Hello,

We equip rehabilitation clinics and need an isokinetic dynamometer with a positioning chair. A powered shaft moves or resists a patient's limb while torque, angle and speed are measured. We expect to sell 300 a year.

The shaft must resist 610 Nm, drive 500 Nm for a few seconds and 150 Nm for minutes, and reach 450°/s over at least 270°. It serves left and right limbs. Supply a knee attachment whose calf pad adjusts from 270 to 350 mm from the joint and carries a 25 kg limb. If power fails, the limb must not be trapped.

One therapist, without tools, lines the shaft up with the joint. We need 700 mm of sideways travel and 200 mm of height, around a metre above the floor. The shaft must also turn a quarter turn to either side and tip until it is vertical. The powered part must not drop when released. The chair carries 160 kg, turns all the way round, moves 500 mm toward the shaft, rises 250 mm under power, and reclines from 10° to 70°.

Clinics will not let us drill the floor. The floor frame must stand within 1.8 by 1.35 m, and the machine must weigh under 400 kg. Finger and toe gaps follow ISO 13854.

It plugs into our existing controller cart through M23 connectors. The cart supplies 180 V DC (9.7 A, 32 A peak) for a brushed servo motor, 15 V for signals and 24 V at 7 A. Its safety relay has two channels; patient and therapist each need a stop that opens both.

The works cost, without the cart, should stay below 16,000 euros, and we cannot fund expensive tooling for these numbers. Processes and suppliers are your choice.

---

### What 610 Nm does to everything else

The shaft torque is only the start. With the calf pad drawn in to 240 mm, 610 Nm is 610 / 0.24 = 2.5 kN at the shin. The pad's centre lies 300 mm to the side of the head's middle, so this force also twists the positioning joints with up to 2.542 × 300 = 763 Nm while the shaft is level. The head's swivel and tilt, which a therapist loosens by hand, must hold that once they are locked.

### Closing the force loop without floor bolts

Two free-standing units, head and chair, would be simplest to move about. But a head unit of about 170 kg grips the floor with 170 × 9.81 × 0.4 = 0.67 kN, against 2.5 kN at the shin, so it would slide away. Head and chair therefore share one T-shaped frame.

The head rail is 1,200 mm long: 810 of travel, 220 of slide, 80 of buffers and 90 of end walls and plates. The chair runs on a second rail at right angles. Its longer slide and a stop post leave 605 mm. Six feet carry the T; two of them stand on outriggers, 447 mm to either side of the chair rail's middle.

Both rails are channels folded from 5 mm mild steel. Inside, 25.4 mm hardened rods on aluminium supports carry open ball bushings. A pedal lifts a sprung rack out of a toothed segment on the slide, so the therapist's hands stay free. The lock has 6.25 mm steps.

### Turning 16 Nm into 610

The cart's supply suits a 1.5 kW brushed motor with 4.8 Nm rated and 16 Nm peak at 3,000 rpm. A direct drive would need a motor some 40 times as strong. A high-ratio worm gear can lock itself and trap the limb when power fails. I take a bought 40:1 helical-bevel gearbox:

- continuous: 4.8 × 40 × 0.9 = 172.8 Nm, taken as 172
- peak driving: 16 × 40 × 0.9 = 576 Nm
- resisting: at least 16 × 40 = 640 Nm
- speed: 3,000 / 40 = 75 rpm, or 450°/s

A safety coupling slips at 20 Nm. This limits the motor's part of a blow on the hard stop to about 800 Nm, below the gearbox's 1,000 Nm emergency rating. The stop dog sits on the gearbox's hollow shaft, so a blow from the motor's side bypasses the torque sensor.

### Measuring torque at either end

The output shaft lies inside the hollow shaft on two needle bearings. A torque tube, 48 mm outside and 44 inside, joins the two. At 610 Nm its wall sees 610,000 / 6,383 mm³ = 96 MPa, enough strain for the foil gauges. Side forces on the lever go through the bearings, past the thin wall, which mainly carries torque. Both shaft ends take the same lever, for left and right limbs. Their two keys differ in width, so it fits one way only. A geared potentiometer reads the angle.

### Joints that a hand can lock

For the tilt I first consider a friction clamp. At a radius of 55 mm and a friction of 0.15 it would need 763 / (0.055 × 0.15) = 92 kN, far beyond a hand lever. A face serration of 72 teeth, in 5° steps, needs only the force that presses its 30° flanks apart. With the pad at 355 mm that is 5.4 kN, and at 240 mm 8.0 kN if friction is ignored. On a plain face the M16 nut would give only about 6.6 kN from 21 Nm at the lever: friction under it, at a mean radius of 16 mm, would take 0.12 × 16 × 6.6 = 12.7 Nm and leave 8.3. A longer lever would reach into the knee pad's path, so the nut turns on a needle thrust bearing. That takes about 1 Nm, and the other 20 give 6.6 × 20 / 8.3 = 15.9 kN. This load bends the 8.5 mm web of the washer under the bearing to about 1.41 × 15,900 / 8.5² = 310 MPa, too near the 355 at which S355 yields, so that washer is tempered 42CrMo4. The nut is captive, so it also pushes the teeth out of mesh, and a collar keeps the head on its bracket.

The swivel has a clamp nut and a 12 mm index pin in a notched disc, every 15°. At the disc's 80 mm rim, 763 Nm is 9.5 kN, or 84 MPa of shear in the pin. With the head tilted by about 40° and the lever hanging, the pad stands √(300² + 260²) = 397 mm from the swivel axis: 1,009 Nm, or 112 MPa.

For height, a 115 mm square post slides in a 140 mm column, and a gas spring of 700 to 820 N balances roughly 79 kg. A cone-pointed screw seats in one of 19 countersinks, 13 mm apart.

### A chair that rises 300 mm from a low start

A single pair of sliding tubes in this height would keep only about 30 mm of overlap when raised. Three nested tubes keep at least 180 mm. They run on acetal pads, driven by a self-locking 24 V spindle. The seat turns on a slewing ring with a 15° index.

The back hangs on two locking gas struts. If 160 kg bears on the almost flat back 500 mm from its hinge, just short of its end stop, the struts see 785 Nm / 73 mm = 10.7 kN. Two that lock 10 kN each would hold only 1.9 times that load, where a patient's support asks 2.5, so each is ordered to lock 2.5 × 10.7 / 2 = 13.4 kN. The maker must confirm that for a 28 mm barrel; a thicker one would touch the seat plate, which is only 1 mm away.

### Processes for 300 a year

The cost aim and the tooling limit decide the processes. Frames are laser-cut plate, folded sheet and sawn standard tube, welded and powder coated. The head's side covers are vacuum-formed ABS, since an injection mould for each hand would serve only 300 covers a year. The bracket between swivel and tilt joins two bored pivots at right angles in one hollow body. It is sand cast in A356 aluminium, because a pattern costs far less than a die. Gearbox, motor, lift spindle, slewing ring, struts, rods and bushings are bought.

### Cables and stops

Motor and signal cables leave a box under the motor and hang in a loop behind the column. The loop stores slack for lift, swivel and tilt. The red button on the head and the patient's hand switch each have two normally closed contacts, one in each channel of the cart's relay.

### Building and servicing it

Each rail is filled mostly from above. The slide is run from end to end while the rod screws are tightened, which sets the rods parallel. The rails are joined and closed, then column, bracket and head follow. The chair is built from its foot upward. Six screws free each side cover of the head, once that side's pointer is off, and the lever if it is fitted there.

### Check against the brief

**Drive.** 610 Nm resisting, 576 Nm peak, 172 Nm continuous and 450°/s are met by the drive's ratings, and 270° by a range of 305°. The closed head has no vents, so minutes at 150 Nm are to be tested; a thermostat stops an overheated motor. Freedom of the limb without power is to be tested.

**Knee attachment.** Met: 240 to 395 mm. A 25 kg limb at 395 mm asks 97 Nm. Left and right limbs are to be tested: on the near shaft end the pad's bar lies behind the calf, unless the pad is slid off and turned end for end. The outer stop is a thumb screw for that, since a socket screw would need a key.

**Positioning.** No setting of the head needs a tool. Sideways travel is met with 810 mm. Height is met with 234 mm between the lowest and highest lock, 925 to 1,159 mm. Swivel and tilt are met at 90° each way; the knee lever must be swung clear before tilting.

**Head must not drop.** Missed. The head relies on friction in the tilt bush, estimated at 27 Nm against 19 Nm of imbalance. In height, the gas spring can be about 75 N out of balance. A sprung brake lining must hold the 19 Nm without the bush's help, and another on the post 160 N, since a tenth more than the estimated 79 kg adds 77 N to the 75. Where both linings sit, their springs and their wear have to be worked out. The head will move less easily: tilting can take 19 + 19 + 27 = 65 Nm, or 65 / 0.4 = 163 N at the knee lever's end, and one therapist must try that.

**Chair.** Travel 605 mm, lift 300 mm, full rotation with the chair slid back from the column, and 5° to 80° of recline are met. The 160 kg load is to be tested: with full lever torque the seat plate is highly stressed beside the ends of its cross beams. The struts leave no room for longer beams, so the plate is 12 mm thick, which cuts its bending stress there to (8 / 12)² = 44% of an 8 mm plate's. The stress itself must be calculated before that test.

**Size and mass.** The frame has no floor anchors and is met at 1.61 by 1.20 m, before cable plugs. Tipping is still to be worked out: with the flat back turned sideways, 160 kg at 500 mm from its hinge bears 142 + 500 − 447 = 195 mm outside the outriggers' feet. With the chair slid right back and facing the head, it bears 405 − 120 + 142 + 500 − 397 = 530 mm behind them. Mass is estimated at 304 to 349 kg and is to be weighed.

**ISO 13854.** Met at the gaps worked out here; the others are to be measured. The post leaves 25 mm for fingers and the stand 52 mm for toes. The tilting head sets the bracket's height: 24 mm lower, and swivelled 15°, its lower edge would pass right over the swivel lever's ball at only 1 mm, and the knob on the shaft's end would pass that lever's nut at about 4 mm. As it stands, these gaps are 1 + 24 = 25 mm and 4 + 24 = 28 mm. The therapist must still take the hand off that lever first.

**Cart and stops.** Three M23 connectors take the cart's supplies, and each stop is wired to open both channels; to be tested with the cart.

**Cost.** Not costed, so the 16,000 euros stay open until parts and labour are priced. Standard sections, bought drives and cheap tooling serve it.

Two weak spots remain. With the pad at 240 mm, full torque presses the tilt teeth apart with 8.0 kN if friction is ignored. That is half the nut's preload, so a therapist who pulls the tilt lever only half as hard leaves no margin, and short settings need a test. With the lever level, the same push also tips the head on the teeth with 2.542 × (240 + 152) = 996 Nm, more than the preload's 15.9 × 58 = 922. The tilt bush must carry the rest, and its share has to be calculated before release. At full height the post's guide pads are only 95 mm apart between centres, and the head will be least stiff there. The shaft's 610 Nm alone loads them with 610 / 0.095 = 6.4 kN; the worst lever position and the tube walls behind the pads need a calculation too.

The model that follows still lacks the two brake linings. I won't release it without them, nor before the maker has confirmed the struts.

design.py (build123d, millimetres) builds the pieces and their assembly, and ends with product, the parts list, where each made piece names the folder of its shop programs. Part 1 of 5:

FILE: design.py
"""Single-chair isokinetic dynamometer: a T of two floor rails, the servo head on its column, and the positioning chair."""

import math
from functools import cache

from build123d import *


X, Y, Z = Vector(1, 0, 0), Vector(0, 1, 0), Vector(0, 0, 1)
SIDES = (-1, 1)
LEAD_IN = 0.5
EDGE_BREAK, HAND_WINDOW = 0.4, 40  # chamfer on the cut edges that a hand meets, and the least window that takes it
PITCH = {3: 0.5, 4: 0.7, 5: 0.8, 6: 1, 8: 1.25, 10: 1.5, 12: 1.75, 16: 2}
CLEAR = {3: 3.4, 4: 4.5, 5: 5.5, 6: 6.6, 8: 9, 10: 11, 12: 13.5}
FINE_PITCH = 1.5  # gland, sockets and index plungers
PRESS, BUSH_CLOSES = 0.09, 0.08  # interference of turned seats, and what a bush's bore loses to it
TIGHT = {6: 5.98, 8: 7.98, 10: 9.98}  # reamed for m6 dowels

# Floor rails. In a rail's own frame Y runs along it, the pedals lie toward -X, and Z counts from the floor.
RAIL_W, RAIL_TOP = 290, 145
BASE_Z, BASE_T, BASE_R, BASE_TOP = 15, 5, 5, 90
BED = BASE_Z + BASE_T
BAY, BULKHEAD_T, TOWER_W = 555, 15, 150
RAIL_END = BAY + BULKHEAD_T
END_T, END_BEVEL, END_CREASE, END_ROUND = 30, 20, 63, 10
END_SCREWS = [(s * 98, 44) for s in SIDES]
COVER_L, COVER_T, SLOT_TOP, COVER_SCREW_X = 2 * RAIL_END - 0.6, 2, 128, 60
COVER_RIB_X, COVER_RIB_W, COVER_RIB_H = 80, 30, 15
SCALE_L, SCALE_W, SCALE_T, SCALE_X, SCALE_STEP = 1040, 24, 0.8, 102, 25
JUNCTION, JUNCTION_WALL = 60, 8
JUNCTION_Z, RIB_Y, RIB_T, RIB_TOP = BASE_TOP - JUNCTION / 2, 64, 20, 54
JUNCTION_SCREWS = [(a * RIB_Y, JUNCTION_Z + b * 13) for a in SIDES for b in SIDES]
CHAIR_RAIL_X = -(RAIL_W / 2 + JUNCTION + RAIL_END)
OUTRIGGER_Y, OUTRIGGER_Z, OUTRIGGER_L, OUTRIGGER_W, OUTRIGGER_H, OUTRIGGER_FOOT = 397, 38, 330, 40, 25, 302
FEET = [(a * 105, b * 532) for a in SIDES for b in SIDES]
BASE_PATH = [(s * (RAIL_W - BASE_T) / 2, z) for s, z in ((-1, BASE_TOP), (-1, BED - BASE_T / 2), (1, BED - BASE_T / 2), (1, BASE_TOP))]
COVER_PATH = [(s * (RAIL_W - COVER_T) / 2, z) for s, z in ((1, SLOT_TOP), (1, RAIL_TOP - COVER_T / 2), (-1, RAIL_TOP - COVER_T / 2), (-1, SLOT_TOP))]

# Guides: 1 inch shafting on concave supports, in open ball bushings
ROD_D, ROD_L, ROD_X, ROD_Z = 25.4, 1070, 90, 74  # the rods still carry the bushings at the end of the buffers' stroke
SUPPORTS = [(80, 370), (415, 515)]  # ribs and pedal levers pass between them
ROD_SCREWS = [s * (105 + 120 * k) for s in SIDES for k in range(4)]
SUPPORT_HALF = [(26, BED), (26, BED + 7), (9, BED + 9), (6, BED + 16), (6, ROD_Z - 9)]
BLOCK_Y, BLOCK_FLANGE, BLOCK_SCREWS = 75, 8, [(a * 36.5, b * 25.4) for a in SIDES for b in SIDES]  # 2.875 x 2 inch pattern
SLIDE_W, SLIDE_L, SLIDE_Z, SLIDE_T, SLIDE_R = 356, 220, 104, 15, 8
SLIDE_NOTCH_W, SLIDE_NOTCH_L = 30, 20  # passes round a lock spring while the buffer gives
SLIDE_WINDOW_D, SLIDE_WINDOW_X = 80, 14  # saves weight beside the rack hanger
TONGUE_W, TONGUE_L = 268, 140  # the chair's slide reaches forward under the cover, below the sitter
BLOCKS = [[(s * ROD_X, y) for s in SIDES for y in (-BLOCK_Y - reach, BLOCK_Y)] for reach in (0, TONGUE_L)]
CARRIAGE_W, CARRIAGE_L, CARRIAGE_TOP, PLATE_T = 380, 240, 170, 20
CHEEK_W, CHEEK_Z = 42, 93
CHEEK_SCREWS = [(164, y) for y in (-98, -72, 72, 98)]
BUFFER_X, BUFFER_Z, BUFFER_L, STOP_POST_L = -45, 112, 40, 65
TRAVEL = BAY - BUFFER_L - SLIDE_L / 2

# Rack lock
RACK_BAR, RACK_TEETH, SEGMENT_TEETH = 16, 72, 12
RACK_STEP, RACK_GAP, RACK_TIP, RACK_DEPTH, RACK_LEAD = 6.25, 3.2, 2.5, 5.5, 1.4  # pointed tips find their gaps; below them the flanks are square, so that no load lifts the rack out
RACK_X, RACK_Z, SEGMENT_W = -16, 71.5, 22
RACK_BACK = RACK_Z - RACK_TIP + RACK_BAR
RACK_HALVES, RACK_HOLES = [s * RACK_TEETH * RACK_STEP / 2 for s in SIDES], (-175, 0, 175)  # two lengths, butted in a gap
RACK_SCREWS = [middle + y for middle in RACK_HALVES for y in RACK_HOLES]
HANGER_X, HANGER_T, HANGER_L, HANGER_SCREW_Y, SEGMENT_SCREW_Y, SEGMENT_SCREW_Z = -38, 16, 76, 26, 18, 63.3
SEGMENT_Z = RACK_Z + RACK_TIP - RACK_BAR
FLAP_T, PIVOT_X, PIVOT_D, BOSS, BOSS_L = 5, 36, 10, 20, 30
FORK_W, FORK_L, FORK_GAP = 16, 50, 32
THRUST_X, THRUST_L, THRUST_PLAY, THRUST_WASHER_T = 19, 16, 0.1, 4  # a set screw takes up the rack lever's end play, against a washer at its other end
PIVOT_Z, FLAP_END = RACK_BACK + FLAP_T / 2, BAY - THRUST_WASHER_T
SPRING_Y, SPRING_D, SPRING_WIRE, SPRING_L, REST_T = 530, 22, 2.5, 34, 4
SPRING_Z = RACK_BACK + FLAP_T

# Pedals
HEAD_PEDAL_Y, CHAIR_PEDAL_Y, PEDAL_W, PEDAL_T, PEDAL_SWING = 385, -31, 95, 3, 4
PEDAL_PLACES = [(-HEAD_PEDAL_Y, HEAD_PEDAL_Y), (CHAIR_PEDAL_Y,)]
PEDAL_PATH = [(-268, 50.5), (-214, 50.5), (-195, 69.5)]
TREADLE_T, TREADLE_Z, TREADLE_TOP, TREADLE_TIP = 10, 39, 66, 51
FULCRUM_X, FULCRUM_Z, FULCRUM_D = -50, 47, 8
LIFT_PIN_X, LIFT_PIN_D, LIFT_PIN_HEAD, LIFT_PIN_RISE = 6, 10, 6, 5
MOUNT_L, MOUNT_SCREW_Y = 44, 15

# Base connectors
HEAD_SOCKETS, CHAIR_SOCKET = (50, 120), 160
SOCKET_X, SOCKET_Z, SOCKET_T, SOCKET_W, SOCKET_SCREWS = 68, 30, 4, 60, [(s * 20, 62) for s in SIDES]
SOCKET_PATH = [(SOCKET_T / 2, 74), (SOCKET_T / 2, SOCKET_Z - SOCKET_T / 2), (SOCKET_X + 26, SOCKET_Z - SOCKET_T / 2)]
COUPLER_SCREWS, COUPLER_H, COUPLER_SIDE = [(0, s * 19.5) for s in SIDES], 42, (26, 0, 18)
EARTH, HEAD_EARTH = (RAIL_W / 2, -30, 50), (-55, -28, 0)
CABLE_D, CORD_D, CABLE_CLAMP, CLAMP_TURN, CLAMP_HALF, CLAMP_WAYS = 7.6, 4.4, (138, 102), 10, 8, (7.5, -7.5)
HANGER_CLAMP, COILED_D = (50, 460), 10  # the head's cables hang in a loop from a second clamp behind the column

# Column and lift post, about the column's axis
COLUMN_Y = -60.5 * RACK_STEP
COLUMN, COLUMN_WALL, COLUMN_R, COLUMN_TOP = 140, 6, 10, 650
FOOT_W, FOOT_L, FOOT_T = 236, 216, 12
FOOT_TOP = CARRIAGE_TOP + FOOT_T
FOOT_SCREWS = [(-96, 0), (96, 0), (0, -90), (0, 90)]
CORNER_SCREWS = [(a * 102, b * 92) for a in SIDES for b in SIDES]
POST, POST_WALL, POST_R = 115, 6, 10
DISC_D, DISC_Z, DISC_T, NOTCHES, NOTCH_R = 160, 724, 20, 24, 74
FINGER_GAP = 25  # ISO 13854
LIFT_TRAVEL, LIFT_DOWN = 250, DISC_Z - COLUMN_TOP - FINGER_GAP
POST_Z = FOOT_TOP + LIFT_DOWN
PAD_T, PAD_W, PAD_H, PAD_Z, PAD_SCREW_X, PAD_SCREW_Z = 6.4, 90, 50, 595, 35, 630
SHOE_PAD_W, SHOE_PAD_H, SHOE_PAD_SCREW = 56, 140, 45
SHOE_PAD_Z = PAD_Z - (LIFT_TRAVEL - LIFT_DOWN) - SHOE_PAD_H / 2
CLAMP_Y, CLAMP_Z, CLAMP_H, CLAMP_OUT = -38, 572, 56, 95
LIFT_STEP, POINT_D, POINT_IN, HEIGHT_OPEN = 13, 5, 3, 720  # the clamp screw's cone point seats in a row of countersinks
GAS_BARREL, GAS_ROD = 300, 456

# Bracket with its swivel and tilt pivots
JOURNAL, BUSH_D, BUSH_L, STUD, LINING_D, LINING_T, KEEPER_R = 60, 68, 34, 16, 118, 2, 20
JOURNAL_PLAY = 0.06  # both pivots run in greased bronze bushes
ARM_Z, ARM_TOP, NOSE_R, NOSE_TOP, HUB_R, HUB_TOP = DISC_Z + DISC_T + LINING_T, 803, 86, 763, 46, 781
BRACKET_W, LEG_OUT, LEG_IN, LEG_ROOT, LEG_STEP, LEG_TOP, LEG_BEVEL = 120, -202, -160, -137, 897, 1082, 24
SPINDLE_HEAD, SWIVEL_WASHER_T, TILT_WASHER_T, TILT_SPOT_D = 12, 6, 16, 103
NUT_D, NUT_H, HANDLE_D, SWIVEL_LEVER_L, SWIVEL_LEVER_ANGLE = 42, 18, 12, 128, -15
SWIVEL_NUT_H, HANDLE_RING_D, RING_THREAD_L = 16, 70, 17
TILT_LEVER_ROOT, TILT_LEVER_R, TILT_LEVER_CANT, TILT_LEVER_L = 27, 36, 30, 81
LOCK_TEETH, TOOTH_RADII, TOOTH_FLANK, TOOTH_TIP, TOOTH_RELIEF, RELIEF_W = 72, (52, 58), 30, 0.8, 3.6, 6  # Hirth serration of the tilt lock, in 5 degree steps
TOOTH_SLOPE = math.tan(math.pi / 2 / LOCK_TEETH) / math.tan(math.radians(TOOTH_FLANK))
LOCK_PLATE, LOCK_PLATE_T, LOCK_LIFT, TILT_STOP_R = (160, 118), 8, 3, 38
LOCK_SCREWS, LOCK_DOWELS, LOCK_DOWEL_L = [(a * 60, b * 40) for a in SIDES for b in SIDES], [(s * 68, 0) for s in SIDES], 24
DOWEL_SLOT = (12, 10.02)  # the second dowel's seat is long toward the first: it bears the torque and leaves their distance free
COLLAR_D, COLLAR_BORE, COLLAR_T, COLLAR_SCREW_R, WASHER_SCREW_R, WASHER_SEAT = 74, 33, 4, 23.5, 44, 5
NUT_NECK, NUT_PLAY, NECK_WASHER_T, CIRCLIP_T, CIRCLIP_GROOVE = 22, 0.1, 1, 1.2, (21, 1.3)  # DIN 988 washer and DIN 471 ring
NUT_BEARING = (25, 42, 4)  # bore, diameter and height of AXK 2542 between two washers AS 2542
PLUNGER_D, PLUNGER_L, PLUNGER_HEX, PLUNGER_PIN, PLUNGER_OUT, PLUNGER_STROKE, PLUNGER_STEM = 20, 30, 8, 12, 9.5, 9, 10
PLUNGER_X, PLUNGER_Z, PLUNGER_SCREW_Y, PULL_ROD_L = -82, DISC_Z + 8, 21, 106
SWIVEL_RANGE, TILT_RANGE, STOP_R, STOP_PIN, GROOVE_W, GROOVE_DEPTH = 90, 90, 45, 8, 8.6, 7
DRAFT, STOCK = 1.5, 3

# Head, about the middle of the output shaft
SHAFT_Z, TILT_Z, MOTOR_Z = 964, 20, 70  # leaves FINGER_GAP between the tilting head and the swivel lever's ball
HEAD_TOP, HEAD_BOTTOM, HEAD_END, SKIN_T, SKIN_R, SKIN_HALF, SIDE_T = 138, -98, 322, 4, 5, 85, 3
NOSE_X, NOSE_TOP_X, NOSE_BOTTOM_X = -141, -119, -126
HOOD_PATH = [(HEAD_END, HEAD_TOP - SKIN_T / 2), (NOSE_TOP_X + SKIN_T / 2, HEAD_TOP - SKIN_T / 2), (NOSE_X + SKIN_T / 2, TILT_Z + 0.6)]
PAN_PATH = [(HEAD_END, HEAD_BOTTOM + SKIN_T / 2), (NOSE_BOTTOM_X + SKIN_T / 2, HEAD_BOTTOM + SKIN_T / 2), (NOSE_X + SKIN_T / 2, TILT_Z - 0.6)]
HOOD_SLANT = math.degrees(math.atan2(HOOD_PATH[1][0] - HOOD_PATH[2][0], HOOD_PATH[1][1] - HOOD_PATH[2][1]))
FACET_X, FACET_Z, CREASE_X, CREASE_Z, CREASE_R, FACET_H = (186, 319), (-93, 120), (202, 315), 54, 16, 26
BLEND_X, BLEND_Z = 94, (-48, 44)  # where the ridge beside the motor runs out toward the dial
LUG, LUG_L, CORNER_LUG_L, WALL_SCREW_Y, WALL_T = 12, 20, 24, 69, 6
WALL_X = HEAD_END - WALL_T
LUG_HIGH, LUG_LOW = HEAD_TOP - SKIN_T - LUG / 2, HEAD_BOTTOM + SKIN_T + LUG / 2
NOSE_LUG = Pos(HOOD_PATH[2][0], 0, HOOD_PATH[2][1]) * Rot(0, HOOD_SLANT, 0) * Pos((SKIN_T + LUG) / 2, 0, 16)
HOOD_LUGS = [Pos(-103, 0, LUG_HIGH), NOSE_LUG]
PAN_LUGS = [Pos(-89 + 117 * k, 0, LUG_LOW) for k in range(3)]
CORNER_LUGS = [Pos(WALL_X - LUG / 2, 0, z) for z in (LUG_HIGH, LUG_LOW)]
SIDE_SCREWS = [(p.position.X, p.position.Z) for p in HOOD_LUGS + PAN_LUGS + CORNER_LUGS[:1]]
DIAL_D, DIAL_T, DIAL_BORE, DIAL_SCREW_R, DIAL_TICKS = 172, 9, 92, 74, 36
HUB_D, HUB_Y, HUB_T, POINTER_T, POINTER_ANGLE = 88, 83, 15, 1.5, 100
POINTER_SCREWS = [(37, -5), (37, 5)]
CAP_D, CAP_L, CAP_STEP, CAP_END_D, CAP_T, RING_L, RING_SCREW_R, MOTOR_HOLE = 136, 116, 82, 128, 1.5, 16, 62.5, 116
BOX_W, BOX_H, BOX_L, BOX_Z, BOX_WALL = 124, 76, 58, -59, 6
BOX_SCREWS = [(a * 55, b * 16) for a in SIDES for b in SIDES]
ENTRY_Y, ENTRY_Z, CORD_X, SWITCH_Y = (-20, 8), 16, 26, 42
TILT_FACE, TILT_FLANGE_D, TILT_FLANGE_T, TILT_DISC_D, TILT_DISC_HUB, TILT_SCREW_R = -122, 110, 12, 150, 8, 43
TILT_DISC_T = TILT_FACE - LEG_IN - LOCK_PLATE_T - TILT_FLANGE_T + 2 * TOOTH_TIP - TOOTH_RELIEF

# Gearbox, a sealed helical-bevel unit, and the faces that mate with it
RATIO, GEARBOX_HALF, GEARBOX_FACE, GEARBOX_BOSS, GEARBOX_REAR, GEARBOX_FRONT, GEARBOX_TOP = 40, 44, 52, 152, -90, 88, 122
NECK_X, NECK_PILOT, NECK_SCREW_R, INPUT_END = 74, 60, 37, 105
CASE_SCREWS = [(a * 42, b * 30) for a in SIDES for b in SIDES]
REAR_PLATE, REAR_SCREWS, REAR_SINK, TILT_PILOT = (112, 144), [(a * 30, b * 58) for a in SIDES for b in SIDES], 13, 40
HOLLOW_D, HOLLOW_BORE, HOLLOW_END, FLANGE_D, FLANGE_PILOT, FLANGE_SCREW_R, DOG_SCREW_R = 90, 55, 56, 126, 80, 55, 36
MOTOR_X, MOTOR_SQUARE, MOTOR_SPIGOT, MOTOR_SCREW_R, MOTOR_SHAFT, MOTOR_FLANGE_T, MOTOR_D = 147, 120, 110, 65, 19, 12, 114  # IEC 60072 flange FF130
COUPLING_X, COUPLING_L, BELL_FLOOR, BELL_D = 77, 66, 84, 102

# Sensing shaft, hard stop and sensors
SHAFT_D, SHAFT_END, KEY_WIDTHS, KEY_H, KEY_SEAT, END_KEY_L = 35, 142, (10, 12), 8, 5, 56  # DIN 6885 keys; one is wider, so that a lever goes on one way only
END_KEYS, KEYWAY_PLAY, KEYWAY_DEPTH = (-112, 112), 0.04, 3.3
MAIN_RACE, MAIN_INNER_W, MAIN_OUTER_W, MAIN_SEAT = 42, 21, 20, SHAFT_D + 0.012  # NA 4907 2RS, 35 x 55, on k5 seats
MAIN_BEARINGS = (MAIN_INNER_W / 2 - HUB_Y, HOLLOW_END - MAIN_OUTER_W / 2)
OUTER_SEAT, HOLLOW_SHOULDER_D, HOLLOW_SHOULDER_Y = HOLLOW_BORE - 0.01, 50, 26  # the far outer ring is pressed in between a shoulder of the hollow shaft and the stop dog
MID_D, SPLINE_TEETH, SPLINE_ANGLE, SPLINE_PLAY, SPLINE_SPAN = 38, 41, 25, 0.06, (-16, 14)
SHAFT_GROOVE, SHAFT_CLIP_D, SHAFT_CLIP_T = (36.5, 1.6), 41.1, 1.5  # grooves for SW 38 snap rings, at both ends of the spline
TUBE_NOSE_D, TUBE_FLANGE_T, GAUGE_D, GAUGE_BORE, GAUGE_Y, GAUGE_L, GAUGE_WRAP, LEAD_HOLE_R = 65, 7, 48, 44, -32, 12, 30, 35.5
COIL_Y, COIL_T, COIL_STAY, COIL_LEAD, SPACER_L = HOLLOW_END + TUBE_FLANGE_T + 1, 18, 70, (84, -11, 14.5), 24
OUTPUT_RANGE, STOP_ANGLE, DOG_R, DOG_W, DOG_T = 305, 25, 82, 22, 15  # the dog meets a pad STOP_ANGLE before the top
STOP_BLOCK_T, STOP_PAD_L, STOP_PAD_T, STOP_SCREWS = 20, 26, 10, [(105, s * 24) for s in SIDES]
SENSOR_Y, SENSOR_SCREWS, GEAR_SCREWS = GEARBOX_HALF + SPACER_L, [(89, 38), (110, 36)], [(s * 32, 0) for s in SIDES]
ANGLE_TEETH, PINION_TEETH, GEAR_Y, GEAR_W, GEAR_PLAY, POT_ANGLE, POT_PLATE_T = 128, 64, 77, 6, 0.06, -30, 2
POT_R, PINION_BORE = (ANGLE_TEETH + PINION_TEETH) / 2, 6.03  # bonded on the potentiometer's 6 mm shaft with retaining compound
BOARD_X, BOARD_L, BOARD_W, BOARD_T, STANDOFF_L = 178, 100, 70, 1.6, 12
BOARD_SCREWS = [(a * 45, b * 30) for a in SIDES for b in SIDES]

# Knee lever on the far shaft end: X along the lever, Z along the shaft
LEVER_ANGLE, LEVER_HUB_D, LEVER_OUT, LEVER_L, LEVER_W, LEVER_T = 5, 60, 143, 440, 40, 20
ROOT_W, OFFSET_R, OFFSET, WELD_LAND = 50, 60, 62, 7  # a 45 degree offset sets the bar outside the column's handles at every swivel
SCREW_BOSS_D, SCREW_BOSS_L = 16, 8
CARRIER_W, CARRIER_H, CARRIER_WALL, CARRIER_R, CARRIER_PLAY, CARRIER_L, CUFF_R, CUFF_STOPS = 50, 30, 5, 8, 0.4, 60, 355, (205, 431)
CUFF_D, CUFF_T, CUFF_W, CUFF_Y, CUFF_WRAP = 110, 8, 130, 300, 350  # the cuff's axis runs along the lever and meets the shaft's
CUFF_BAR_T, CUFF_BAR_W, CRADLE_W = 15, 24, 50
SHELL_T, SHELL_W, SHELL_WRAP, WING_L, WING_SCREW, WING_SCREWS = 4, 110, 70, 26, 14, (-40, -20, 20, 40)
BAND_W, BAND_TURN, BAND_END, CUFF_PLATE_T = 100, 58, 168, 4

# Chair, about the stand's axis; seat and back about the swivel's
CHAIR_SLIDE = 56.5 * RACK_STEP
STAND_WALL, STAND_R, STAND_TOP, TOP_T, STAGE_DOWN, STAGE_UP = 6, 8, 620, 10, 23, 127
STAND = [(180, FOOT_TOP, 564), (200, 257, 594), (220, 280, STAND_TOP)]  # width, bottom, top; at their lowest the tubes leave 52 for toes, as ISO 13854 asks
STAND_FOOT_L, STAND_SCREWS = 290, [(a * 85, b * 122) for a in SIDES for b in SIDES]
GLIDE_D, GLIDE_T, GLIDE_SHIM, GLIDE_STEM, GLIDE_INSET = 20, 3, 0.8, 10, 14
GLIDE_HIGH, GLIDE_LOW = 39, 28  # from the corners of their tube
YOKE_T, YOKE_SCREWS = 5, [(a * 19, b * 19) for a in SIDES for b in SIDES]
YOKE_Z = STAND[1][2] - YOKE_T
PROW_X, PROW_T, PROW_LAP = 212, 2, 80
GREASE_X, GREASE_Z = 68, 397  # a screw in each flank of the outer tube closes the hole through which the pads' track is greased
DRIVE_SCREWS, DRIVE_FLANGE_T, STAND_GLAND_Z = [(a * 56, b * 32) for a in SIDES for b in SIDES], 6, 197
SWIVEL_X, SLEW_D, SLEW_H, SLEW_OUTER_R, SLEW_INNER_R, DETENT_R, DETENT_ANGLE = 120, 200, 24, 88, 61, 172, -45
SLEW_Z = STAND_TOP + TOP_T
SEAT_PLATE_T, FRAME_W, FRAME_H, FRAME_WALL, SEAT_W = 12, 30, 40, 3, 500
FRAME_Z = SLEW_Z + SLEW_H + SEAT_PLATE_T
FRAME_MID, FRAME_Y, FRAME_REAR, FRAME_FRONT, CROSS_X = FRAME_Z + FRAME_H / 2, (SEAT_W - FRAME_W) / 2, -99, 265, 245
BEAM_X, BEAM_L, WING_X = -FRAME_REAR - FRAME_W / 2, 266, (-94, 150)  # two beams cross the plate at the slewing ring's rim
SEAT_X, PLY_T, VINYL_T, NOSE_ROUND, EDGE_ROUND, UNDERCUT = 113, 12, 1, 28, 24, 40
SEAT_PAD, BACK_PAD = (424, SEAT_W, 55, 27), (760, 440, 40, 15)  # length, width, height of the widest line, bolster
DISH = 3
SEAT_BOLTS = [(x, s * FRAME_Y) for x in (-115, 115) for s in SIDES]
HINGE_X, HINGE_Z, HINGE_T, RECLINE, RECLINE_RANGE = -142, 766, 8, 15, (5, 80)  # the back turns about the middle of its cushion's lower nose, and so lies down level with the seat
HINGE_SCREWS, NUT_BAR_T, BACK_PIN, BACK_PIN_R, BACK_PIN_ANGLE = (-76, -34), 14, 10, 36, 220  # a pin in each arm runs in a slot of its hinge plate
AXLE, AXLE_WALL, AXLE_Z, BACK_ARM_T, BACK_TUBE, BACK_WALL, BACK_L, BACK_Y = 35, 4, -23, 12, 30, 2.5, 640, 160
BACK_X, BACK_MID = -BACK_PAD[2] - BACK_TUBE / 2, BACK_PAD[0] / 2 - NOSE_ROUND
BACK_BOLTS = [(a * 260, b * BACK_Y) for a in SIDES for b in SIDES]
CRANK_L, CRANK_T, CRANK_Y, CRANK_ANGLE, STRUT_X, STRUT_Z, STRUT_PIN, STRUT_HEAD = 86, 8, 7, 50, 212, 682, 10, 48
STRUT_EYE_W = 12  # each eye floats 1 a side on its shoulder screw, which takes up the scatter of the welded forks and their coat
RELEASE_X, RELEASE_SCREWS, RELEASE_PIVOT, RELEASE_SWING = 172, (-11.5, 11.5), (0, 10, -13), 20
RECEIVER, RECEIVER_WALL, RECEIVER_X, RECEIVER_Z, RECEIVER_H = 35, 4, 236, 670, 90
STRAP_W, STRAP_T, STRAP_X, TORSO_Y, LAP_Y = 50, 2, 186, 105, 102
STRAP_SCREWS, STRAP_PLATE_T, BUCKLE_L, LAP_BUCKLE, TORSO_BUCKLE, THIGH_LAP = (-14, 14), 3, 84, 116, -150, -200
STRAP_TOP = SEAT_PAD[2] + NOSE_ROUND + SEAT_PAD[3] + STRAP_T / 2
THIGH_END = (SEAT_W + STRAP_T) / 2
# Each strap is two halves, which leave 400 to let out round the patient. The thigh's close by hook and loop; of the others, one ends in the buckle and one runs through it.
THIGH_PATHS = [[(THIGH_END, 4 - FRAME_H), (THIGH_END, STRAP_TOP), (THIGH_LAP, STRAP_TOP)],
               [(THIGH_END + STRAP_T, 0), (THIGH_END + STRAP_T, STRAP_TOP + STRAP_T), (-THIGH_END, STRAP_TOP + STRAP_T), (-THIGH_END, 4 - FRAME_H)]]
TORSO_SCREW_X, TORSO_END, TORSO_TOP = 312, (BACK_PAD[0] + STRAP_T) / 2, BACK_PAD[2] + NOSE_ROUND + BACK_PAD[3] - STRAP_T
TORSO_TUCK = BACK_PAD[2] - (NOSE_ROUND + STRAP_T / 2) * math.tan(math.radians(45 - UNDERCUT / 2))
TORSO_FOOT = (TORSO_TUCK + STRAP_T / 2) / math.tan(math.radians(UNDERCUT)) - TORSO_END
TORSO_PATHS = [[(TORSO_SCREW_X - 18, -STRAP_T / 2), (TORSO_END, -STRAP_T / 2), (TORSO_END, TORSO_TOP), (TORSO_BUCKLE - BUCKLE_L / 2, TORSO_TOP)],
               [(TORSO_END - 35, TORSO_TOP + STRAP_T), (-TORSO_END, TORSO_TOP + STRAP_T), (-TORSO_END, TORSO_TUCK, NOSE_ROUND), (TORSO_FOOT, -STRAP_T / 2, 3), (18 - TORSO_SCREW_X, -STRAP_T / 2)]]
# The pelvic belt comes up between the cushions from the rear beam, and lies open on the seat.
LAP_TOP, LAP_ROUND = SEAT_PAD[2] + NOSE_ROUND + 16, 36
LAP_RISE = [(FRAME_REAR - STRAP_T / 2, 4 - FRAME_H), (FRAME_REAR - STRAP_T / 2, LAP_TOP)]
LAP_PATHS = [[*LAP_RISE, (LAP_BUCKLE + BUCKLE_L / 2, LAP_TOP)], [*LAP_RISE, *[(SEAT_X + (SEAT_PAD[0] + STRAP_T) / 2, z) for z in (LAP_TOP, SEAT_PAD[2] - 10)]]]

# Scales: radii at which the long and the short ticks begin, and where both end
TICK_W, TICK_DEPTH, DIAL_RADII, TILT_TICKS = 1, 0.3, (66, 73, 82), (63, 67, 73)


# ---- Features that the pieces share

UP, DOWN = (Align.CENTER, Align.CENTER, Align.MIN), (Align.CENTER, Align.CENTER, Align.MAX)
CUT = Mode.SUBTRACT


def polar(r, angle):
    return r * math.cos(math.radians(angle)), r * math.sin(math.radians(angle))


def beside(r, angle, aside):
    """The point at r and angle, moved anticlockwise along its tangent."""
    return tuple(a + b for a, b in zip(polar(r, angle), polar(aside, angle + 90)))


def corner(r, angle, next_r, next_angle):
    """Where the tangents at two points meet."""
    cos, sin = polar(1, next_angle - angle)
    return beside(r, angle, (next_r - r * cos) / sin)


def ring(r, count, start=0):
    return [polar(r, start + 360 * k / count) for k in range(count)]


def aim(point, out, across=None):
    """A place whose Z points along out and whose X points along across."""
    if across is None:
        across = X if abs(out.X) < 1e-9 else Y if abs(out.Y) < 1e-9 else Z
    return Plane(origin=point, x_dir=across, z_dir=out).location


def level(points, z):
    return [(x, y, z) for x, y in points]


def block(xs, ys, zs, mode=Mode.ADD):
    with Locations((min(xs), min(ys), min(zs))):
        Box(*(abs(b - a) for a, b in (xs, ys, zs)), align=Align.MIN, mode=mode)


def about(size, middle=0):
    return middle - size / 2, middle + size / 2


def outline(points, plane=Plane.XY):
    """A sketch through corners (u, v) or (u, v, radius)."""
    with BuildSketch() as sketch:
        Polygon(*[p[:2] for p in points], align=None)
        for u, v, radius in (p for p in points if len(p) == 3):
            fillet(sketch.vertices().sort_by_distance((u, v, 0))[0], radius)
    return plane * sketch.sketch


def oblong(us, vs, radius=0):
    return [(u, v, radius) if radius else (u, v) for u, v in ((us[0], vs[0]), (us[1], vs[0]), (us[1], vs[1]), (us[0], vs[1]))]


def prism(points, span, plane=Plane.XY, mode=Mode.ADD):
    extrude(outline(points, plane.offset(span[0])), span[1] - span[0], dir=plane.z_dir, mode=mode)


def boss(points, out, d, height, mode=Mode.ADD):
    with Locations(*[aim(p, out) for p in points]):
        Cylinder(d / 2, height, align=UP, mode=mode)


def holes(points, out, d, depth, sink=0):
    """Holes into the face that looks along out, countersunk at 90 degrees to the diameter sink."""
    with Locations(*[aim(p, out) for p in points]):
        Cylinder(d / 2, depth, align=DOWN, mode=CUT)
        if sink:
            Cone(d / 2, sink / 2, (sink - d) / 2, align=DOWN, mode=CUT)


def sunk(points, out, size, depth):
    """Seats for ISO 10642 screws."""
    holes(points, out, CLEAR[size], depth, 2.24 * size)


def blind(points, out, d, depth):
    """Holes that end in the drill's point."""
    holes(points, out, d, depth)
    with Locations(*[aim(Vector(p) - out * depth, out) for p in points]):
        Cone(0, d / 2, 0.3 * d, align=DOWN, mode=CUT)


def tapped(points, out, size, depth):
    """Blind threads, with the tap drill two pitches deeper."""
    holes(points, out, size, depth)
    blind(points, out, round(size - PITCH[size] + 0.01, 1), depth + 2 * PITCH[size])


def stepped(start, steps, way, edge):
    """One side of a turned section, from steps (diameter, up to z), with a lead-in on each proud corner."""
    points, radii = [], [d / 2 for d, _ in steps]
    for k, (d, end) in enumerate(steps):
        r = d / 2
        before, after = (not 0 <= n < len(steps) or way * (r - radii[n]) > edge for n in (k - 1, k + 1))
        points += [(r - way * edge, start), (r, start + edge)] if before and edge else [(r, start)]
        points += [(r, end - edge), (r - way * edge, end)] if after and edge else [(r, end)]
        start = end
    return points


def turned(start, outside, inside=None, edge=LEAD_IN):
    """A body of revolution about Z."""
    bore = stepped(start, inside, -1, edge) if inside else [(0, start), (0, outside[-1][1])]
    revolve(outline(stepped(start, outside, 1, edge) + bore[::-1], Plane.XZ), Axis.Z)


def spun(points, plane=Plane.XZ, mode=Mode.ADD):
    revolve(outline(points, plane), Axis(plane.origin, plane.y_dir), mode=mode)


def box_tube(w, h, wall, radius, span, plane=Plane.XY):
    prism(oblong(about(w), about(h), radius), span, plane)
    prism(oblong(about(w - 2 * wall), about(h - 2 * wall), max(radius - wall, 0)), span, plane, CUT)


def folded(path, t, radius):
    """The section of a sheet whose middle follows path, bent to an inside radius; a corner (u, v, radius) has its own."""
    points, radii = [Vector(*p[:2]) for p in path], [(*p, radius)[2] for p in path]
    ways = [(b - a).normalized() for a, b in zip(points, points[1:])]
    faces = {1: [], -1: []}
    for p, r, a, b in zip(points, radii, ways[:1] + ways, ways + ways[-1:]):
        mitre, turn = Z.cross(a + b) / (1 + a.dot(b)), a.cross(b).Z
        for side, face in faces.items():
            q = p + mitre * (side * t / 2)
            face.append((q.X, q.Y, r + t * (side * turn < 0)) if abs(turn) > 1e-6 else (q.X, q.Y))
    return faces[-1] + faces[1][::-1]


def slot(place, length, width, depth, mode=CUT):
    """A round-ended slot along the place's X, sunk below it."""
    with BuildSketch() as sketch:
        SlotOverall(length, width)
    extrude(Plane(place) * sketch.sketch, -depth, mode=mode)


def open_rims(face):
    """A plate's outline, and the windows that a hand gets into."""
    return [w for w in face.wires() if w.length > math.pi * HAND_WINDOW]


def break_rims(plate):
    flats = plate.faces().filter_by(Plane.XY).sort_by(Axis.Z)
    chamfer([e for face in (flats[0], flats[-1]) for rim in open_rims(face) for e in rim.edges()], EDGE_BREAK)


def break_lips(channel, z):
    """Both edges of each lip of a channel along Y."""
    chamfer(channel.edges().filter_by(Axis.Y).filter_by_position(Axis.Z, *about(EDGE_BREAK, z)), EDGE_BREAK)


def ticks(z, radii, count):
    """Radial marks of a scale; every third is longer."""
    with BuildSketch(Plane.XY.offset(z)) as sketch:
        for inner, number in ((radii[1], count), (radii[0], count // 3)):
            with PolarLocations((inner + radii[2]) / 2, number):
                SlotOverall(radii[2] - inner, TICK_W)
    extrude(sketch.sketch, -TICK_DEPTH, mode=CUT)


def keyways(widths=(max(KEY_WIDTHS),) * 2):
    """The outline of two opposite keyways on a shaft end, toward -X and +X."""
    reach = SHAFT_D / 2 + KEYWAY_DEPTH
    return [(s * x, s * k * (w + KEYWAY_PLAY) / 2) for s, w in zip(SIDES, widths) for x, k in ((reach / 2, -1), (reach, -1), (reach, 1), (reach / 2, 1))]


def ring_groove(shaft, groove, start, way=1):
    """The groove (diameter, width) for a retaining ring, from start along Z."""
    spun(oblong((groove[0] / 2, shaft / 2), sorted((start, start + way * groove[1]))), mode=CUT)


def gear_bore(d, span):
    for z, out in zip(span, (-Z, Z)):
        holes([(0, 0, z)], out, d, span[1] - span[0], d + 2 * LEAD_IN)


def involute(teeth, play, pressure_angle=20, addendum=1):
    """The section of a gear or spline of module 1, with a tooth on +X."""
    pitch, angle = teeth / 2, math.radians(pressure_angle)
    base, root, tip = pitch * math.cos(angle), pitch - 1.25, pitch + addendum
    radii = [max(base, root) + (tip - max(base, root)) * f for f in (0, 0.15, 0.4, 0.7, 1)]
    roll = [math.acos(base / r) for r in radii]
    half = [math.degrees(math.pi / 2 / teeth - play / 2 / pitch + math.tan(angle) - angle - math.tan(a) + a) for a in roll]
    edges = []
    for k in range(teeth):
        mid, step = 360 * k / teeth, 360 / teeth
        for s in SIDES:
            edges.append(Edge.make_spline([Vector(*polar(r, mid + s * h)) for r, h in zip(radii, half)]))
            if base > root:
                edges.append(Edge.make_line(polar(root, mid + s * half[0]), polar(base, mid + s * half[0])))
        edges.append(Edge.make_three_point_arc(*[polar(tip, mid + s * half[-1]) for s in (-1, 0, 1)]))
        edges.append(Edge.make_three_point_arc(*[polar(root, mid + a) for a in (half[0], step / 2, step - half[0])]))
    return Face(Wire(edges))


def rack_section(teeth, way):
    """A rack along Y that begins and ends in the middle of a gap; way is where its teeth point."""
    half, root, back, end = (RACK_STEP - RACK_GAP) / 2, RACK_TIP - RACK_DEPTH, RACK_TIP - RACK_BAR, teeth * RACK_STEP / 2
    flank = [(half - RACK_LEAD, RACK_TIP), (half, RACK_TIP - RACK_LEAD), (half, root)]
    flanks = [(-end + (k + 0.5) * RACK_STEP + s * u, h) for k in range(teeth) for s in SIDES for u, h in flank[::s]]
    return [(y, RACK_Z + way * h) for y, h in [(-end, back), (-end, root), *flanks, (end, root), (end, back)]]


# ---- Floor rails


def rail_base(span, pedals, sockets):
    """The channel that both rails stand in; the foot of a pedal's window is that pedal's stop."""
    prism(folded(BASE_PATH, BASE_T, BASE_R), (-span[1], -span[0]), Plane.XZ)
    holes([(s * ROD_X, y, BED) for s in SIDES for y in ROD_SCREWS], Z, CLEAR[6], BASE_T)
    holes([(x, y + s * MOUNT_SCREW_Y, BED) for x in (FULCRUM_X, LIFT_PIN_X, PIVOT_X) for y in pedals for s in SIDES], Z, CLEAR[6], BASE_T)
    holes([(0, s * SPRING_Y, BED) for s in SIDES], Z, CLEAR[6], BASE_T)
    holes([(RAIL_W / 2, y + v, z) for y in sockets for v, z in SOCKET_SCREWS], X, 5, BASE_T)
    sill = TREADLE_Z - (RAIL_W / 2 + FULCRUM_X) * math.tan(math.radians(PEDAL_SWING))
    for y in pedals:
        block((-RAIL_W / 2, BASE_T - RAIL_W / 2), about(TREADLE_T + 14, y), (sill - 0.05, TREADLE_TOP), CUT)


def make_head_rail_base():
    with BuildPart() as p:
        rail_base(about(2 * RAIL_END), PEDAL_PLACES[0], HEAD_SOCKETS)
        holes([(-RAIL_W / 2, y, z) for y, z in JUNCTION_SCREWS], -X, CLEAR[10], BASE_T)
        holes(level(FEET, BED), Z, 12, BASE_T)
        holes([EARTH], X, 5, BASE_T)
        break_lips(p, BASE_TOP)
    return p.part


def make_chair_rail_base():
    with BuildPart() as p:
        rail_base((-RAIL_END - JUNCTION, RAIL_END), PEDAL_PLACES[1], [CHAIR_SOCKET])
        break_lips(p, BASE_TOP)
    return p.part


def make_bulkhead():
    """Closes a rail's end, and carries cover, end plate, buffer and pivot rod"""
    half, top = RAIL_W / 2 - BASE_T, RAIL_TOP - COVER_T
    side = [(half - BASE_R, BED), (half, BED + BASE_R), (half, BASE_TOP - 2), (TOWER_W / 2, BASE_TOP - 2, 10), (TOWER_W / 2, top, 3)]
    with BuildPart() as p:
        prism(side + [(-x, *rest) for x, *rest in side[::-1]], about(BULKHEAD_T), Plane.XZ)
        holes([(x, BULKHEAD_T / 2, z) for x, z in END_SCREWS], Y, 10, BULKHEAD_T)
        prism(oblong(about(80), about(36, 53), 8), about(BULKHEAD_T), Plane.XZ, CUT)
        prism(oblong((-24, 48), (104, 132), 8), about(BULKHEAD_T), Plane.XZ, CUT)
        holes([(x, BULKHEAD_T / 2, z) for x, z in JUNCTION_SCREWS], Y, 17, BULKHEAD_T)  # way for the junction's screws
        holes([(BUFFER_X, BULKHEAD_T / 2, BUFFER_Z)], Y, 8, BULKHEAD_T)
        holes([(PIVOT_X, BULKHEAD_T / 2, PIVOT_Z)], Y, PIVOT_D + 0.2, BULKHEAD_T)
        holes([(THRUST_X, BULKHEAD_T / 2, PIVOT_Z)], Y, 10, BULKHEAD_T)
        tapped([(s * COVER_SCREW_X, 0, top) for s in SIDES], Z, 5, 11)
    return p.part


def make_junction_tube():
    with BuildPart() as p:
        box_tube(JUNCTION, JUNCTION, JUNCTION_WALL, 4, about(RAIL_W - 2 * BASE_T), Plane.XZ)
        for s, d in zip(SIDES, (17, CLEAR[10])):
            holes([(s * JUNCTION / 2, y, z - JUNCTION_Z) for y, z in JUNCTION_SCREWS], s * X, d, JUNCTION_WALL)
    return p.part


def make_cross_rib():
    """Carries the moment of the junction, or of the outriggers, across a channel"""
    half = RAIL_W / 2 - BASE_T
    with BuildPart() as p:
        prism([(BASE_R - half, BED), (half - BASE_R, BED), (half, BED + BASE_R), (half, RIB_TOP), (RIB_T - half, RIB_TOP, 6), (RIB_T - half, BASE_TOP - 4, 4), (-half, BASE_TOP - 4), (-half, BED + BASE_R)],
              about(RIB_T), Plane.XZ)
        tapped([(-half, 0, JUNCTION_SCREWS[0][1])], -X, 10, RIB_T)
        holes([(-half, 0, JUNCTION_SCREWS[1][1])], -X, 10, RIB_T)
    return p.part


def make_outrigger():
    with BuildPart() as p:
        prism(oblong(about(OUTRIGGER_W), about(OUTRIGGER_H), 2), (0, OUTRIGGER_L), Plane.YZ)
        holes([(OUTRIGGER_FOOT, 0, OUTRIGGER_H / 2)], Z, 12, OUTRIGGER_H)
    return p.part


END_SECTION = [(0, BASE_Z), (END_T, BASE_Z), (END_T, END_CREASE), (END_T - END_BEVEL, RAIL_TOP, END_ROUND), (0, RAIL_TOP)]


def make_end_plate():
    with BuildPart() as p:
        prism(END_SECTION, about(RAIL_W), Plane.YZ)
        for d, depth in ((CLEAR[10], END_T), (18, 12)):
            holes([(x, END_T, z) for x, z in END_SCREWS], Y, d, depth)
    return p.part


COVER_SCREWS = [(a * COVER_SCREW_X, b * (BAY + BULKHEAD_T / 2), RAIL_TOP) for a in SIDES for b in SIDES]


def make_rail_cover():
    with BuildPart() as p:
        prism(folded(COVER_PATH, COVER_T, COVER_T), about(COVER_L), Plane.XZ)
        holes(COVER_SCREWS, Z, CLEAR[5], COVER_T)
        break_lips(p, SLOT_TOP)
        for s, end in zip(SIDES, about(COVER_L)):
            prism([(end - s * EDGE_BREAK, RAIL_TOP), (end, RAIL_TOP), (end, RAIL_TOP - EDGE_BREAK)], about(RAIL_W), Plane.YZ, CUT)
    return p.part


def make_cover_rib():
    """Two of these let a cover be stepped on"""
    with BuildPart() as p:
        box_tube(COVER_RIB_W, COVER_RIB_H, COVER_T, COVER_T, about(2 * BAY - 10), Plane.XZ)
    return p.part


SCALE_MARKS = {16: range(-500, 501, 2 * SCALE_STEP), 9: range(SCALE_STEP - 500, 500, 2 * SCALE_STEP)}  # length: places


def make_scale_strip():
    with BuildPart() as p:
        prism(oblong(about(SCALE_W), about(SCALE_L), 2), (0, SCALE_T))
        for length, places in SCALE_MARKS.items():
            with Locations(*[(0, y, SCALE_T) for y in places]):
                Box(length, 0.2, TICK_DEPTH, align=DOWN, mode=CUT)
    return p.part


def support(span):
    """A length of the concave extrusion"""
    prism(SUPPORT_HALF + [(-x, z) for x, z in SUPPORT_HALF[::-1]], (-span[1], -span[0]), Plane.XZ)
    holes([(0, ROD_L / 2, ROD_Z)], Y, ROD_D, ROD_L)
    holes([(0, y, BED) for y in ROD_SCREWS if span[0] < y < span[1]], -Z, CLEAR[6], ROD_Z)


def make_rod_support():
    with BuildPart() as p:
        support(SUPPORTS[0])
    return p.part


def make_end_support():
    with BuildPart() as p:
        support(SUPPORTS[1])
    return p.part


SLIDE_SCREWS = [[(x + u, y + v) for x, y in blocks for u, v in BLOCK_SCREWS] for blocks in BLOCKS]
HANGER_SCREWS = [(HANGER_X, s * HANGER_SCREW_Y) for s in SIDES]
SADDLE_SCREWS = [(s * x, y) for s in SIDES for x, y in CHEEK_SCREWS]
SLIDE_END = [(SLIDE_W / 2, SLIDE_L / 2), (SLIDE_NOTCH_W / 2, SLIDE_L / 2), (SLIDE_NOTCH_W / 2, SLIDE_L / 2 - SLIDE_NOTCH_L)]


def slide(side, screws):
    """Runs under the cover and reaches out through both side slots"""
    prism([(s * x, y, SLIDE_R) for s in SIDES for x, y in side[::s]], (SLIDE_Z, SLIDE_Z + SLIDE_T))
    holes([(SLIDE_WINDOW_X, 0, SLIDE_Z + SLIDE_T)], Z, SLIDE_WINDOW_D, SLIDE_T)
    holes(level(screws, SLIDE_Z + SLIDE_T), Z, 5, SLIDE_T)
    holes(level(SADDLE_SCREWS + HANGER_SCREWS, SLIDE_Z + SLIDE_T), Z, CLEAR[6], SLIDE_T)


def make_slide():
    with BuildPart() as p:
        slide([(x, -y) for x, y in SLIDE_END[::-1]] + SLIDE_END, SLIDE_SCREWS[0])
    return p.part


def make_chair_slide():
    front = [(TONGUE_W / 2, -SLIDE_L / 2 - TONGUE_L), (TONGUE_W / 2, -SLIDE_L / 2), (SLIDE_W / 2, -SLIDE_L / 2)]
    with BuildPart() as p:
        slide(front + SLIDE_END, SLIDE_SCREWS[1])
    return p.part


def make_slide_cheek():
    inner, top = CARRIAGE_W / 2 - CHEEK_W, CARRIAGE_TOP - PLATE_T
    with BuildPart() as p:
        prism(oblong((inner, CARRIAGE_W / 2), about(CARRIAGE_L), 3), (CHEEK_Z, top))
        prism(oblong((inner - 20, SLIDE_W / 2 + 0.5), about(SLIDE_L + 1), 8.5), (CHEEK_Z, SLIDE_Z + SLIDE_T), mode=CUT)
        holes(level(CHEEK_SCREWS, top), Z, CLEAR[6], top - SLIDE_Z)
    return p.part


def slide_plate(screws):
    prism(oblong(about(CARRIAGE_W), about(CARRIAGE_L), 3), (CARRIAGE_TOP - PLATE_T, CARRIAGE_TOP))
    tapped(level(SADDLE_SCREWS, CARRIAGE_TOP - PLATE_T), -Z, 6, 12)
    holes(level(screws, CARRIAGE_TOP), Z, 12, PLATE_T)


def make_column_slide_plate():
    with BuildPart() as p:
        slide_plate(FOOT_SCREWS)
        holes(level(CORNER_SCREWS, CARRIAGE_TOP), Z, 10, PLATE_T)
        holes([(*CABLE_CLAMP, CARRIAGE_TOP)], Z, 5, PLATE_T)
        holes([(0, 0, CARRIAGE_TOP)], Z, 120, PLATE_T)  # saves weight, and leaves room for the gas spring's nut
        break_rims(p)
    return p.part


def make_chair_slide_plate():
    with BuildPart() as p:
        slide_plate([(y, x) for x, y in STAND_SCREWS])
        prism(oblong(about(180), about(130), 20), (0, CARRIAGE_TOP), mode=CUT)  # saves weight under the stand's foot
        break_rims(p)
    return p.part


def make_stop_post():
    """Keeps the seat short of the column"""
    with BuildPart() as p:
        Cylinder(12.5, STOP_POST_L, align=UP)
        tapped([(0, 0, 0)], -Z, 8, 17)
        tapped([(0, 0, STOP_POST_L)], Z, 8, 17)
    return p.part


# ---- Rack lock and pedals


def make_long_rack():
    with BuildPart() as p:
        prism(rack_section(RACK_TEETH, -1), about(RACK_BAR, RACK_X), Plane.YZ)
        tapped([(RACK_X, y, RACK_BACK) for y in RACK_HOLES], Z, 5, 6.5)
    return p.part


SEGMENT_X = HANGER_X + HANGER_T / 2

SEGMENT_SCREWS = [(SEGMENT_X - HANGER_T, s * SEGMENT_SCREW_Y, SEGMENT_SCREW_Z) for s in (-1, 0, 1)]


def make_rack_segment():
    with BuildPart() as p:
        prism(rack_section(SEGMENT_TEETH, 1), (SEGMENT_X, SEGMENT_X + SEGMENT_W), Plane.YZ)
        tapped([(SEGMENT_X, y, z) for _, y, z in SEGMENT_SCREWS], -X, 5, 11)
    return p.part


def make_rack_hanger():
    with BuildPart() as p:
        block(about(HANGER_T, HANGER_X), about(HANGER_L), (SEGMENT_Z, SLIDE_Z))
        holes(SEGMENT_SCREWS, -X, CLEAR[5], HANGER_T)
        tapped(level(HANGER_SCREWS, SLIDE_Z), Z, 6, 12)
    return p.part


def make_rack_lever():
    with BuildPart() as p:
        block((RACK_X - RACK_BAR / 2 - 2, PIVOT_X - BOSS / 2), about(2 * FLAP_END), (RACK_BACK, SPRING_Z))
        sunk([(RACK_X, y, SPRING_Z) for y in RACK_SCREWS], Z, 5, FLAP_T)
        holes([(0, s * SPRING_Y, SPRING_Z) for s in SIDES], Z, 16.5, FLAP_T)
    return p.part


def make_lever_boss():
    with BuildPart() as p:
        Box(BOSS, BOSS_L, BOSS)
        holes([(0, BOSS_L / 2, 0)], Y, PIVOT_D + 0.2, BOSS_L)
    return p.part


def make_pivot_fork():
    """Holds the pivot rod beside a lift pin, so that the lever turns instead of bowing."""
    with BuildPart() as p:
        block(about(FORK_W), about(FORK_L), (BED, PIVOT_Z + 10))
        block(about(FORK_W), about(FORK_GAP), (PIVOT_Z - 15, SLIDE_Z), CUT)
        holes([(0, FORK_L / 2, PIVOT_Z)], Y, PIVOT_D + 0.2, FORK_L)
        tapped([(0, s * MOUNT_SCREW_Y, BED) for s in SIDES], -Z, 6, 13)
    return p.part


def make_pivot_rod():
    with BuildPart() as p:
        Cylinder(PIVOT_D / 2, 2 * RAIL_END - 1)
    return p.part


def make_spring_post():
    with BuildPart() as p:
        turned(BED, [(12, SPRING_Z + SPRING_L - REST_T)], edge=0)
        tapped([(0, 0, BED)], -Z, 6, 14)
        tapped([(0, 0, SPRING_Z + SPRING_L - REST_T)], Z, 6, 14)
    return p.part


def make_spring_rest():
    with BuildPart() as p:
        turned(-REST_T, [(SPRING_D - 2 * SPRING_WIRE - 0.6, 0), (26, REST_T)], [(7, REST_T)])
    return p.part


def make_lock_spring():
    with BuildPart() as p:
        turned(0, [(SPRING_D, SPRING_L)], [(SPRING_D - 2 * SPRING_WIRE, SPRING_L)], edge=0)
    return p.part


def make_pedal_lever():
    tread, toe, neck = PEDAL_PATH[0][1] - PEDAL_T / 2, PEDAL_PATH[0][0] + 10, 55
    tip = LIFT_PIN_X + 8
    with BuildPart() as p:
        prism([(toe, TREADLE_Z, 4), (tip, TREADLE_Z, 2), (tip, TREADLE_TIP), (-34, TREADLE_TIP), (-44, neck), (-108, neck), (-128, TREADLE_TOP),
               (-186, TREADLE_TOP), (-203, tread), (toe, tread)], about(TREADLE_T), Plane.XZ)
        holes([(FULCRUM_X, TREADLE_T / 2, FULCRUM_Z)], Y, FULCRUM_D + 0.04, TREADLE_T)
    return p.part


def make_pedal():
    with BuildPart() as p:
        prism(folded(PEDAL_PATH, PEDAL_T, PEDAL_T), about(PEDAL_W), Plane.XZ)
        fillet(p.edges().filter_by(Axis.Z).group_by(Axis.X)[0], 12)
    return p.part


def make_pedal_bracket():
    """The fork in which a pedal lever rocks"""
    with BuildPart() as p:
        block(about(22), about(MOUNT_L), (BED, FULCRUM_Z + 8.5))
        block(about(22), about(TREADLE_T + 0.4), (TREADLE_Z - 3, BASE_TOP), CUT)
        holes([(0, MOUNT_L / 2, FULCRUM_Z)], Y, TIGHT[FULCRUM_D], MOUNT_L)
        tapped([(0, s * MOUNT_SCREW_Y, BED) for s in SIDES], -Z, 6, 13)
    return p.part


def make_pin_boss():
    """Bridges the lever's tip and guides the lift pin"""
    with BuildPart() as p:
        block(about(22), about(MOUNT_L), (BED, RACK_BACK - 3))
        block(about(22), about(16.5), (BED, TREADLE_TIP + LIFT_PIN_HEAD + LIFT_PIN_RISE), CUT)
        holes([(0, 0, RACK_BACK)], Z, LIFT_PIN_D, 30)
        tapped([(0, s * MOUNT_SCREW_Y, BED) for s in SIDES], -Z, 6, 13)
    return p.part


def make_lift_pin():
    with BuildPart() as p:
        turned(TREADLE_TIP, [(14, TREADLE_TIP + LIFT_PIN_HEAD), (LIFT_PIN_D - 0.08, RACK_BACK)])
    return p.part


def make_socket_bracket():
    with BuildPart() as p:
        prism(folded(SOCKET_PATH, SOCKET_T, SOCKET_T), about(SOCKET_W), Plane.XZ)
        holes([(SOCKET_T, y, z) for y, z in SOCKET_SCREWS], X, CLEAR[5], SOCKET_T)
        holes([(SOCKET_X + x, y, SOCKET_Z) for x, y in COUPLER_SCREWS], Z, 4, SOCKET_T)
    return p.part


# ---- Column and lift


def make_column_foot():
    with BuildPart() as p:
        prism(oblong(about(FOOT_W), about(FOOT_L), 4), (CARRIAGE_TOP, FOOT_TOP))
        sunk(level(FOOT_SCREWS, FOOT_TOP), Z, 12, FOOT_T)
        holes(level(CORNER_SCREWS, FOOT_TOP), Z, CLEAR[10], FOOT_T)
        holes([(0, 0, FOOT_TOP)], Z, 8.4, FOOT_T)
    return p.part


FACES = [(X, Y), (Y, -X), (-X, -Y), (-Y, X)]  # of a square tube: outward, along


def make_column_tube():
    with BuildPart() as p:
        box_tube(COLUMN, COLUMN, COLUMN_WALL, COLUMN_R, (FOOT_TOP, COLUMN_TOP))
        for out, along in FACES:
            sunk([out * (COLUMN / 2) + along * (s * PAD_SCREW_X) + Z * PAD_SCREW_Z for s in SIDES], out, 5, COLUMN_WALL)
        holes([(-COLUMN / 2, CLAMP_Y, CLAMP_Z)], -X, 12, COLUMN_WALL)
        holes([(COLUMN / 2, *HANGER_CLAMP)], X, 5, COLUMN_WALL)
        chamfer(p.edges().group_by(Axis.Z)[-1], EDGE_BREAK)
    return p.part


def make_clamp_block():
    """Wraps the column's front left corner."""
    out, face = -CLAMP_OUT, -COLUMN / 2
    with BuildPart() as p:
        prism([(out, out, 4), (-38, out, 4), (-38, face), (face, face, COLUMN_R), (face, -22), (out, -22, 4)], about(CLAMP_H, CLAMP_Z))
        holes([(out, CLAMP_Y, CLAMP_Z)], -X, 12, CLAMP_OUT)
    return p.part


def make_column_pad():
    """Like the post's pads, it is milled to suit the tubes as measured."""
    with BuildPart() as p:
        block(about(PAD_W), (0, PAD_H), (-PAD_T, 0))
        holes([(s * PAD_SCREW_X, PAD_SCREW_Z - PAD_Z, 0) for s in SIDES], Z, 5, PAD_T)
    return p.part


def make_post_pad():
    with BuildPart() as p:
        Box(SHOE_PAD_W, SHOE_PAD_H, PAD_T, align=UP)
        seats = [(0, s * SHOE_PAD_SCREW, PAD_T) for s in SIDES]
        holes(seats, Z, CLEAR[5], PAD_T, 2.24 * 5 + 2)  # heads lie 1 below the running face
    return p.part


def make_lift_post():
    with BuildPart() as p:
        box_tube(POST, POST, POST_WALL, POST_R, (POST_Z, DISC_Z))
        steps = range(-((LIFT_TRAVEL - LIFT_DOWN) // LIFT_STEP), LIFT_DOWN // LIFT_STEP + 1)
        holes([(-POST / 2, CLAMP_Y, CLAMP_Z + k * LIFT_STEP) for k in steps], -X, POINT_D, POST_WALL, POINT_D + 2 * POINT_IN)
        for out, _ in FACES:
            holes([out * (POST / 2) + Z * (SHOE_PAD_Z + s * SHOE_PAD_SCREW) for s in SIDES], out, 5, POST_WALL)
    return p.part


def make_swivel_disc():
    with BuildPart() as p:
        turned(0, [(DISC_D, DISC_T)], [(JOURNAL, DISC_T)])
        with BuildSketch():
            with PolarLocations(NOTCH_R + 6, NOTCHES):
                SlotCenterToCenter(12, PLUNGER_PIN + 0.2)
        extrude(amount=DISC_T, mode=CUT)
        holes([(STOP_R, 0, DISC_T)], Z, TIGHT[STOP_PIN], DISC_T)
    return p.part


SPINDLE_L, TILT_SHAFT_L = HUB_TOP - DISC_Z - 0.5, TILT_FACE - LEG_OUT + LOCK_LIFT
SPINDLE_END, TILT_SHAFT_END = SPINDLE_L + SWIVEL_WASHER_T + SWIVEL_NUT_H, TILT_FACE - LEG_OUT + TILT_WASHER_T + NUT_BEARING[2] + NUT_H - 0.5


def stud_steps(shoulder, end):
    """A pivot's journal, with relief and thread beyond it."""
    return [(JOURNAL - JOURNAL_PLAY, shoulder), (13, shoulder + 4), (STUD, end)]


def make_swivel_spindle():
    with BuildPart() as p:
        turned(-SPINDLE_HEAD, [(70, 0), (JOURNAL + PRESS, DISC_T), *stud_steps(SPINDLE_L, SPINDLE_END)])
        blind([(KEEPER_R, 0, SPINDLE_L)], Z, TIGHT[6], 12)
        tapped([(0, 0, -SPINDLE_HEAD)], -Z, 8, 13)
    return p.part


# ---- Bracket, swivel and tilt


def drafted(points, half):
    """A cast section in the parting plane XZ, drawn both ways."""
    extrude(outline(points, Plane.XZ), half, both=True, taper=DRAFT)


def gables(ends, plane):
    """Gives both ends of a round boss their draft; the plane's second axis is the pull."""
    lean = 100 * math.tan(math.radians(DRAFT))
    prism([(ends[0], 0), (ends[0] + lean, -100), (ends[1] - lean, -100), (ends[1], 0), (ends[1] - lean, 100), (ends[0] + lean, 100)], about(300), plane, Mode.INTERSECT)
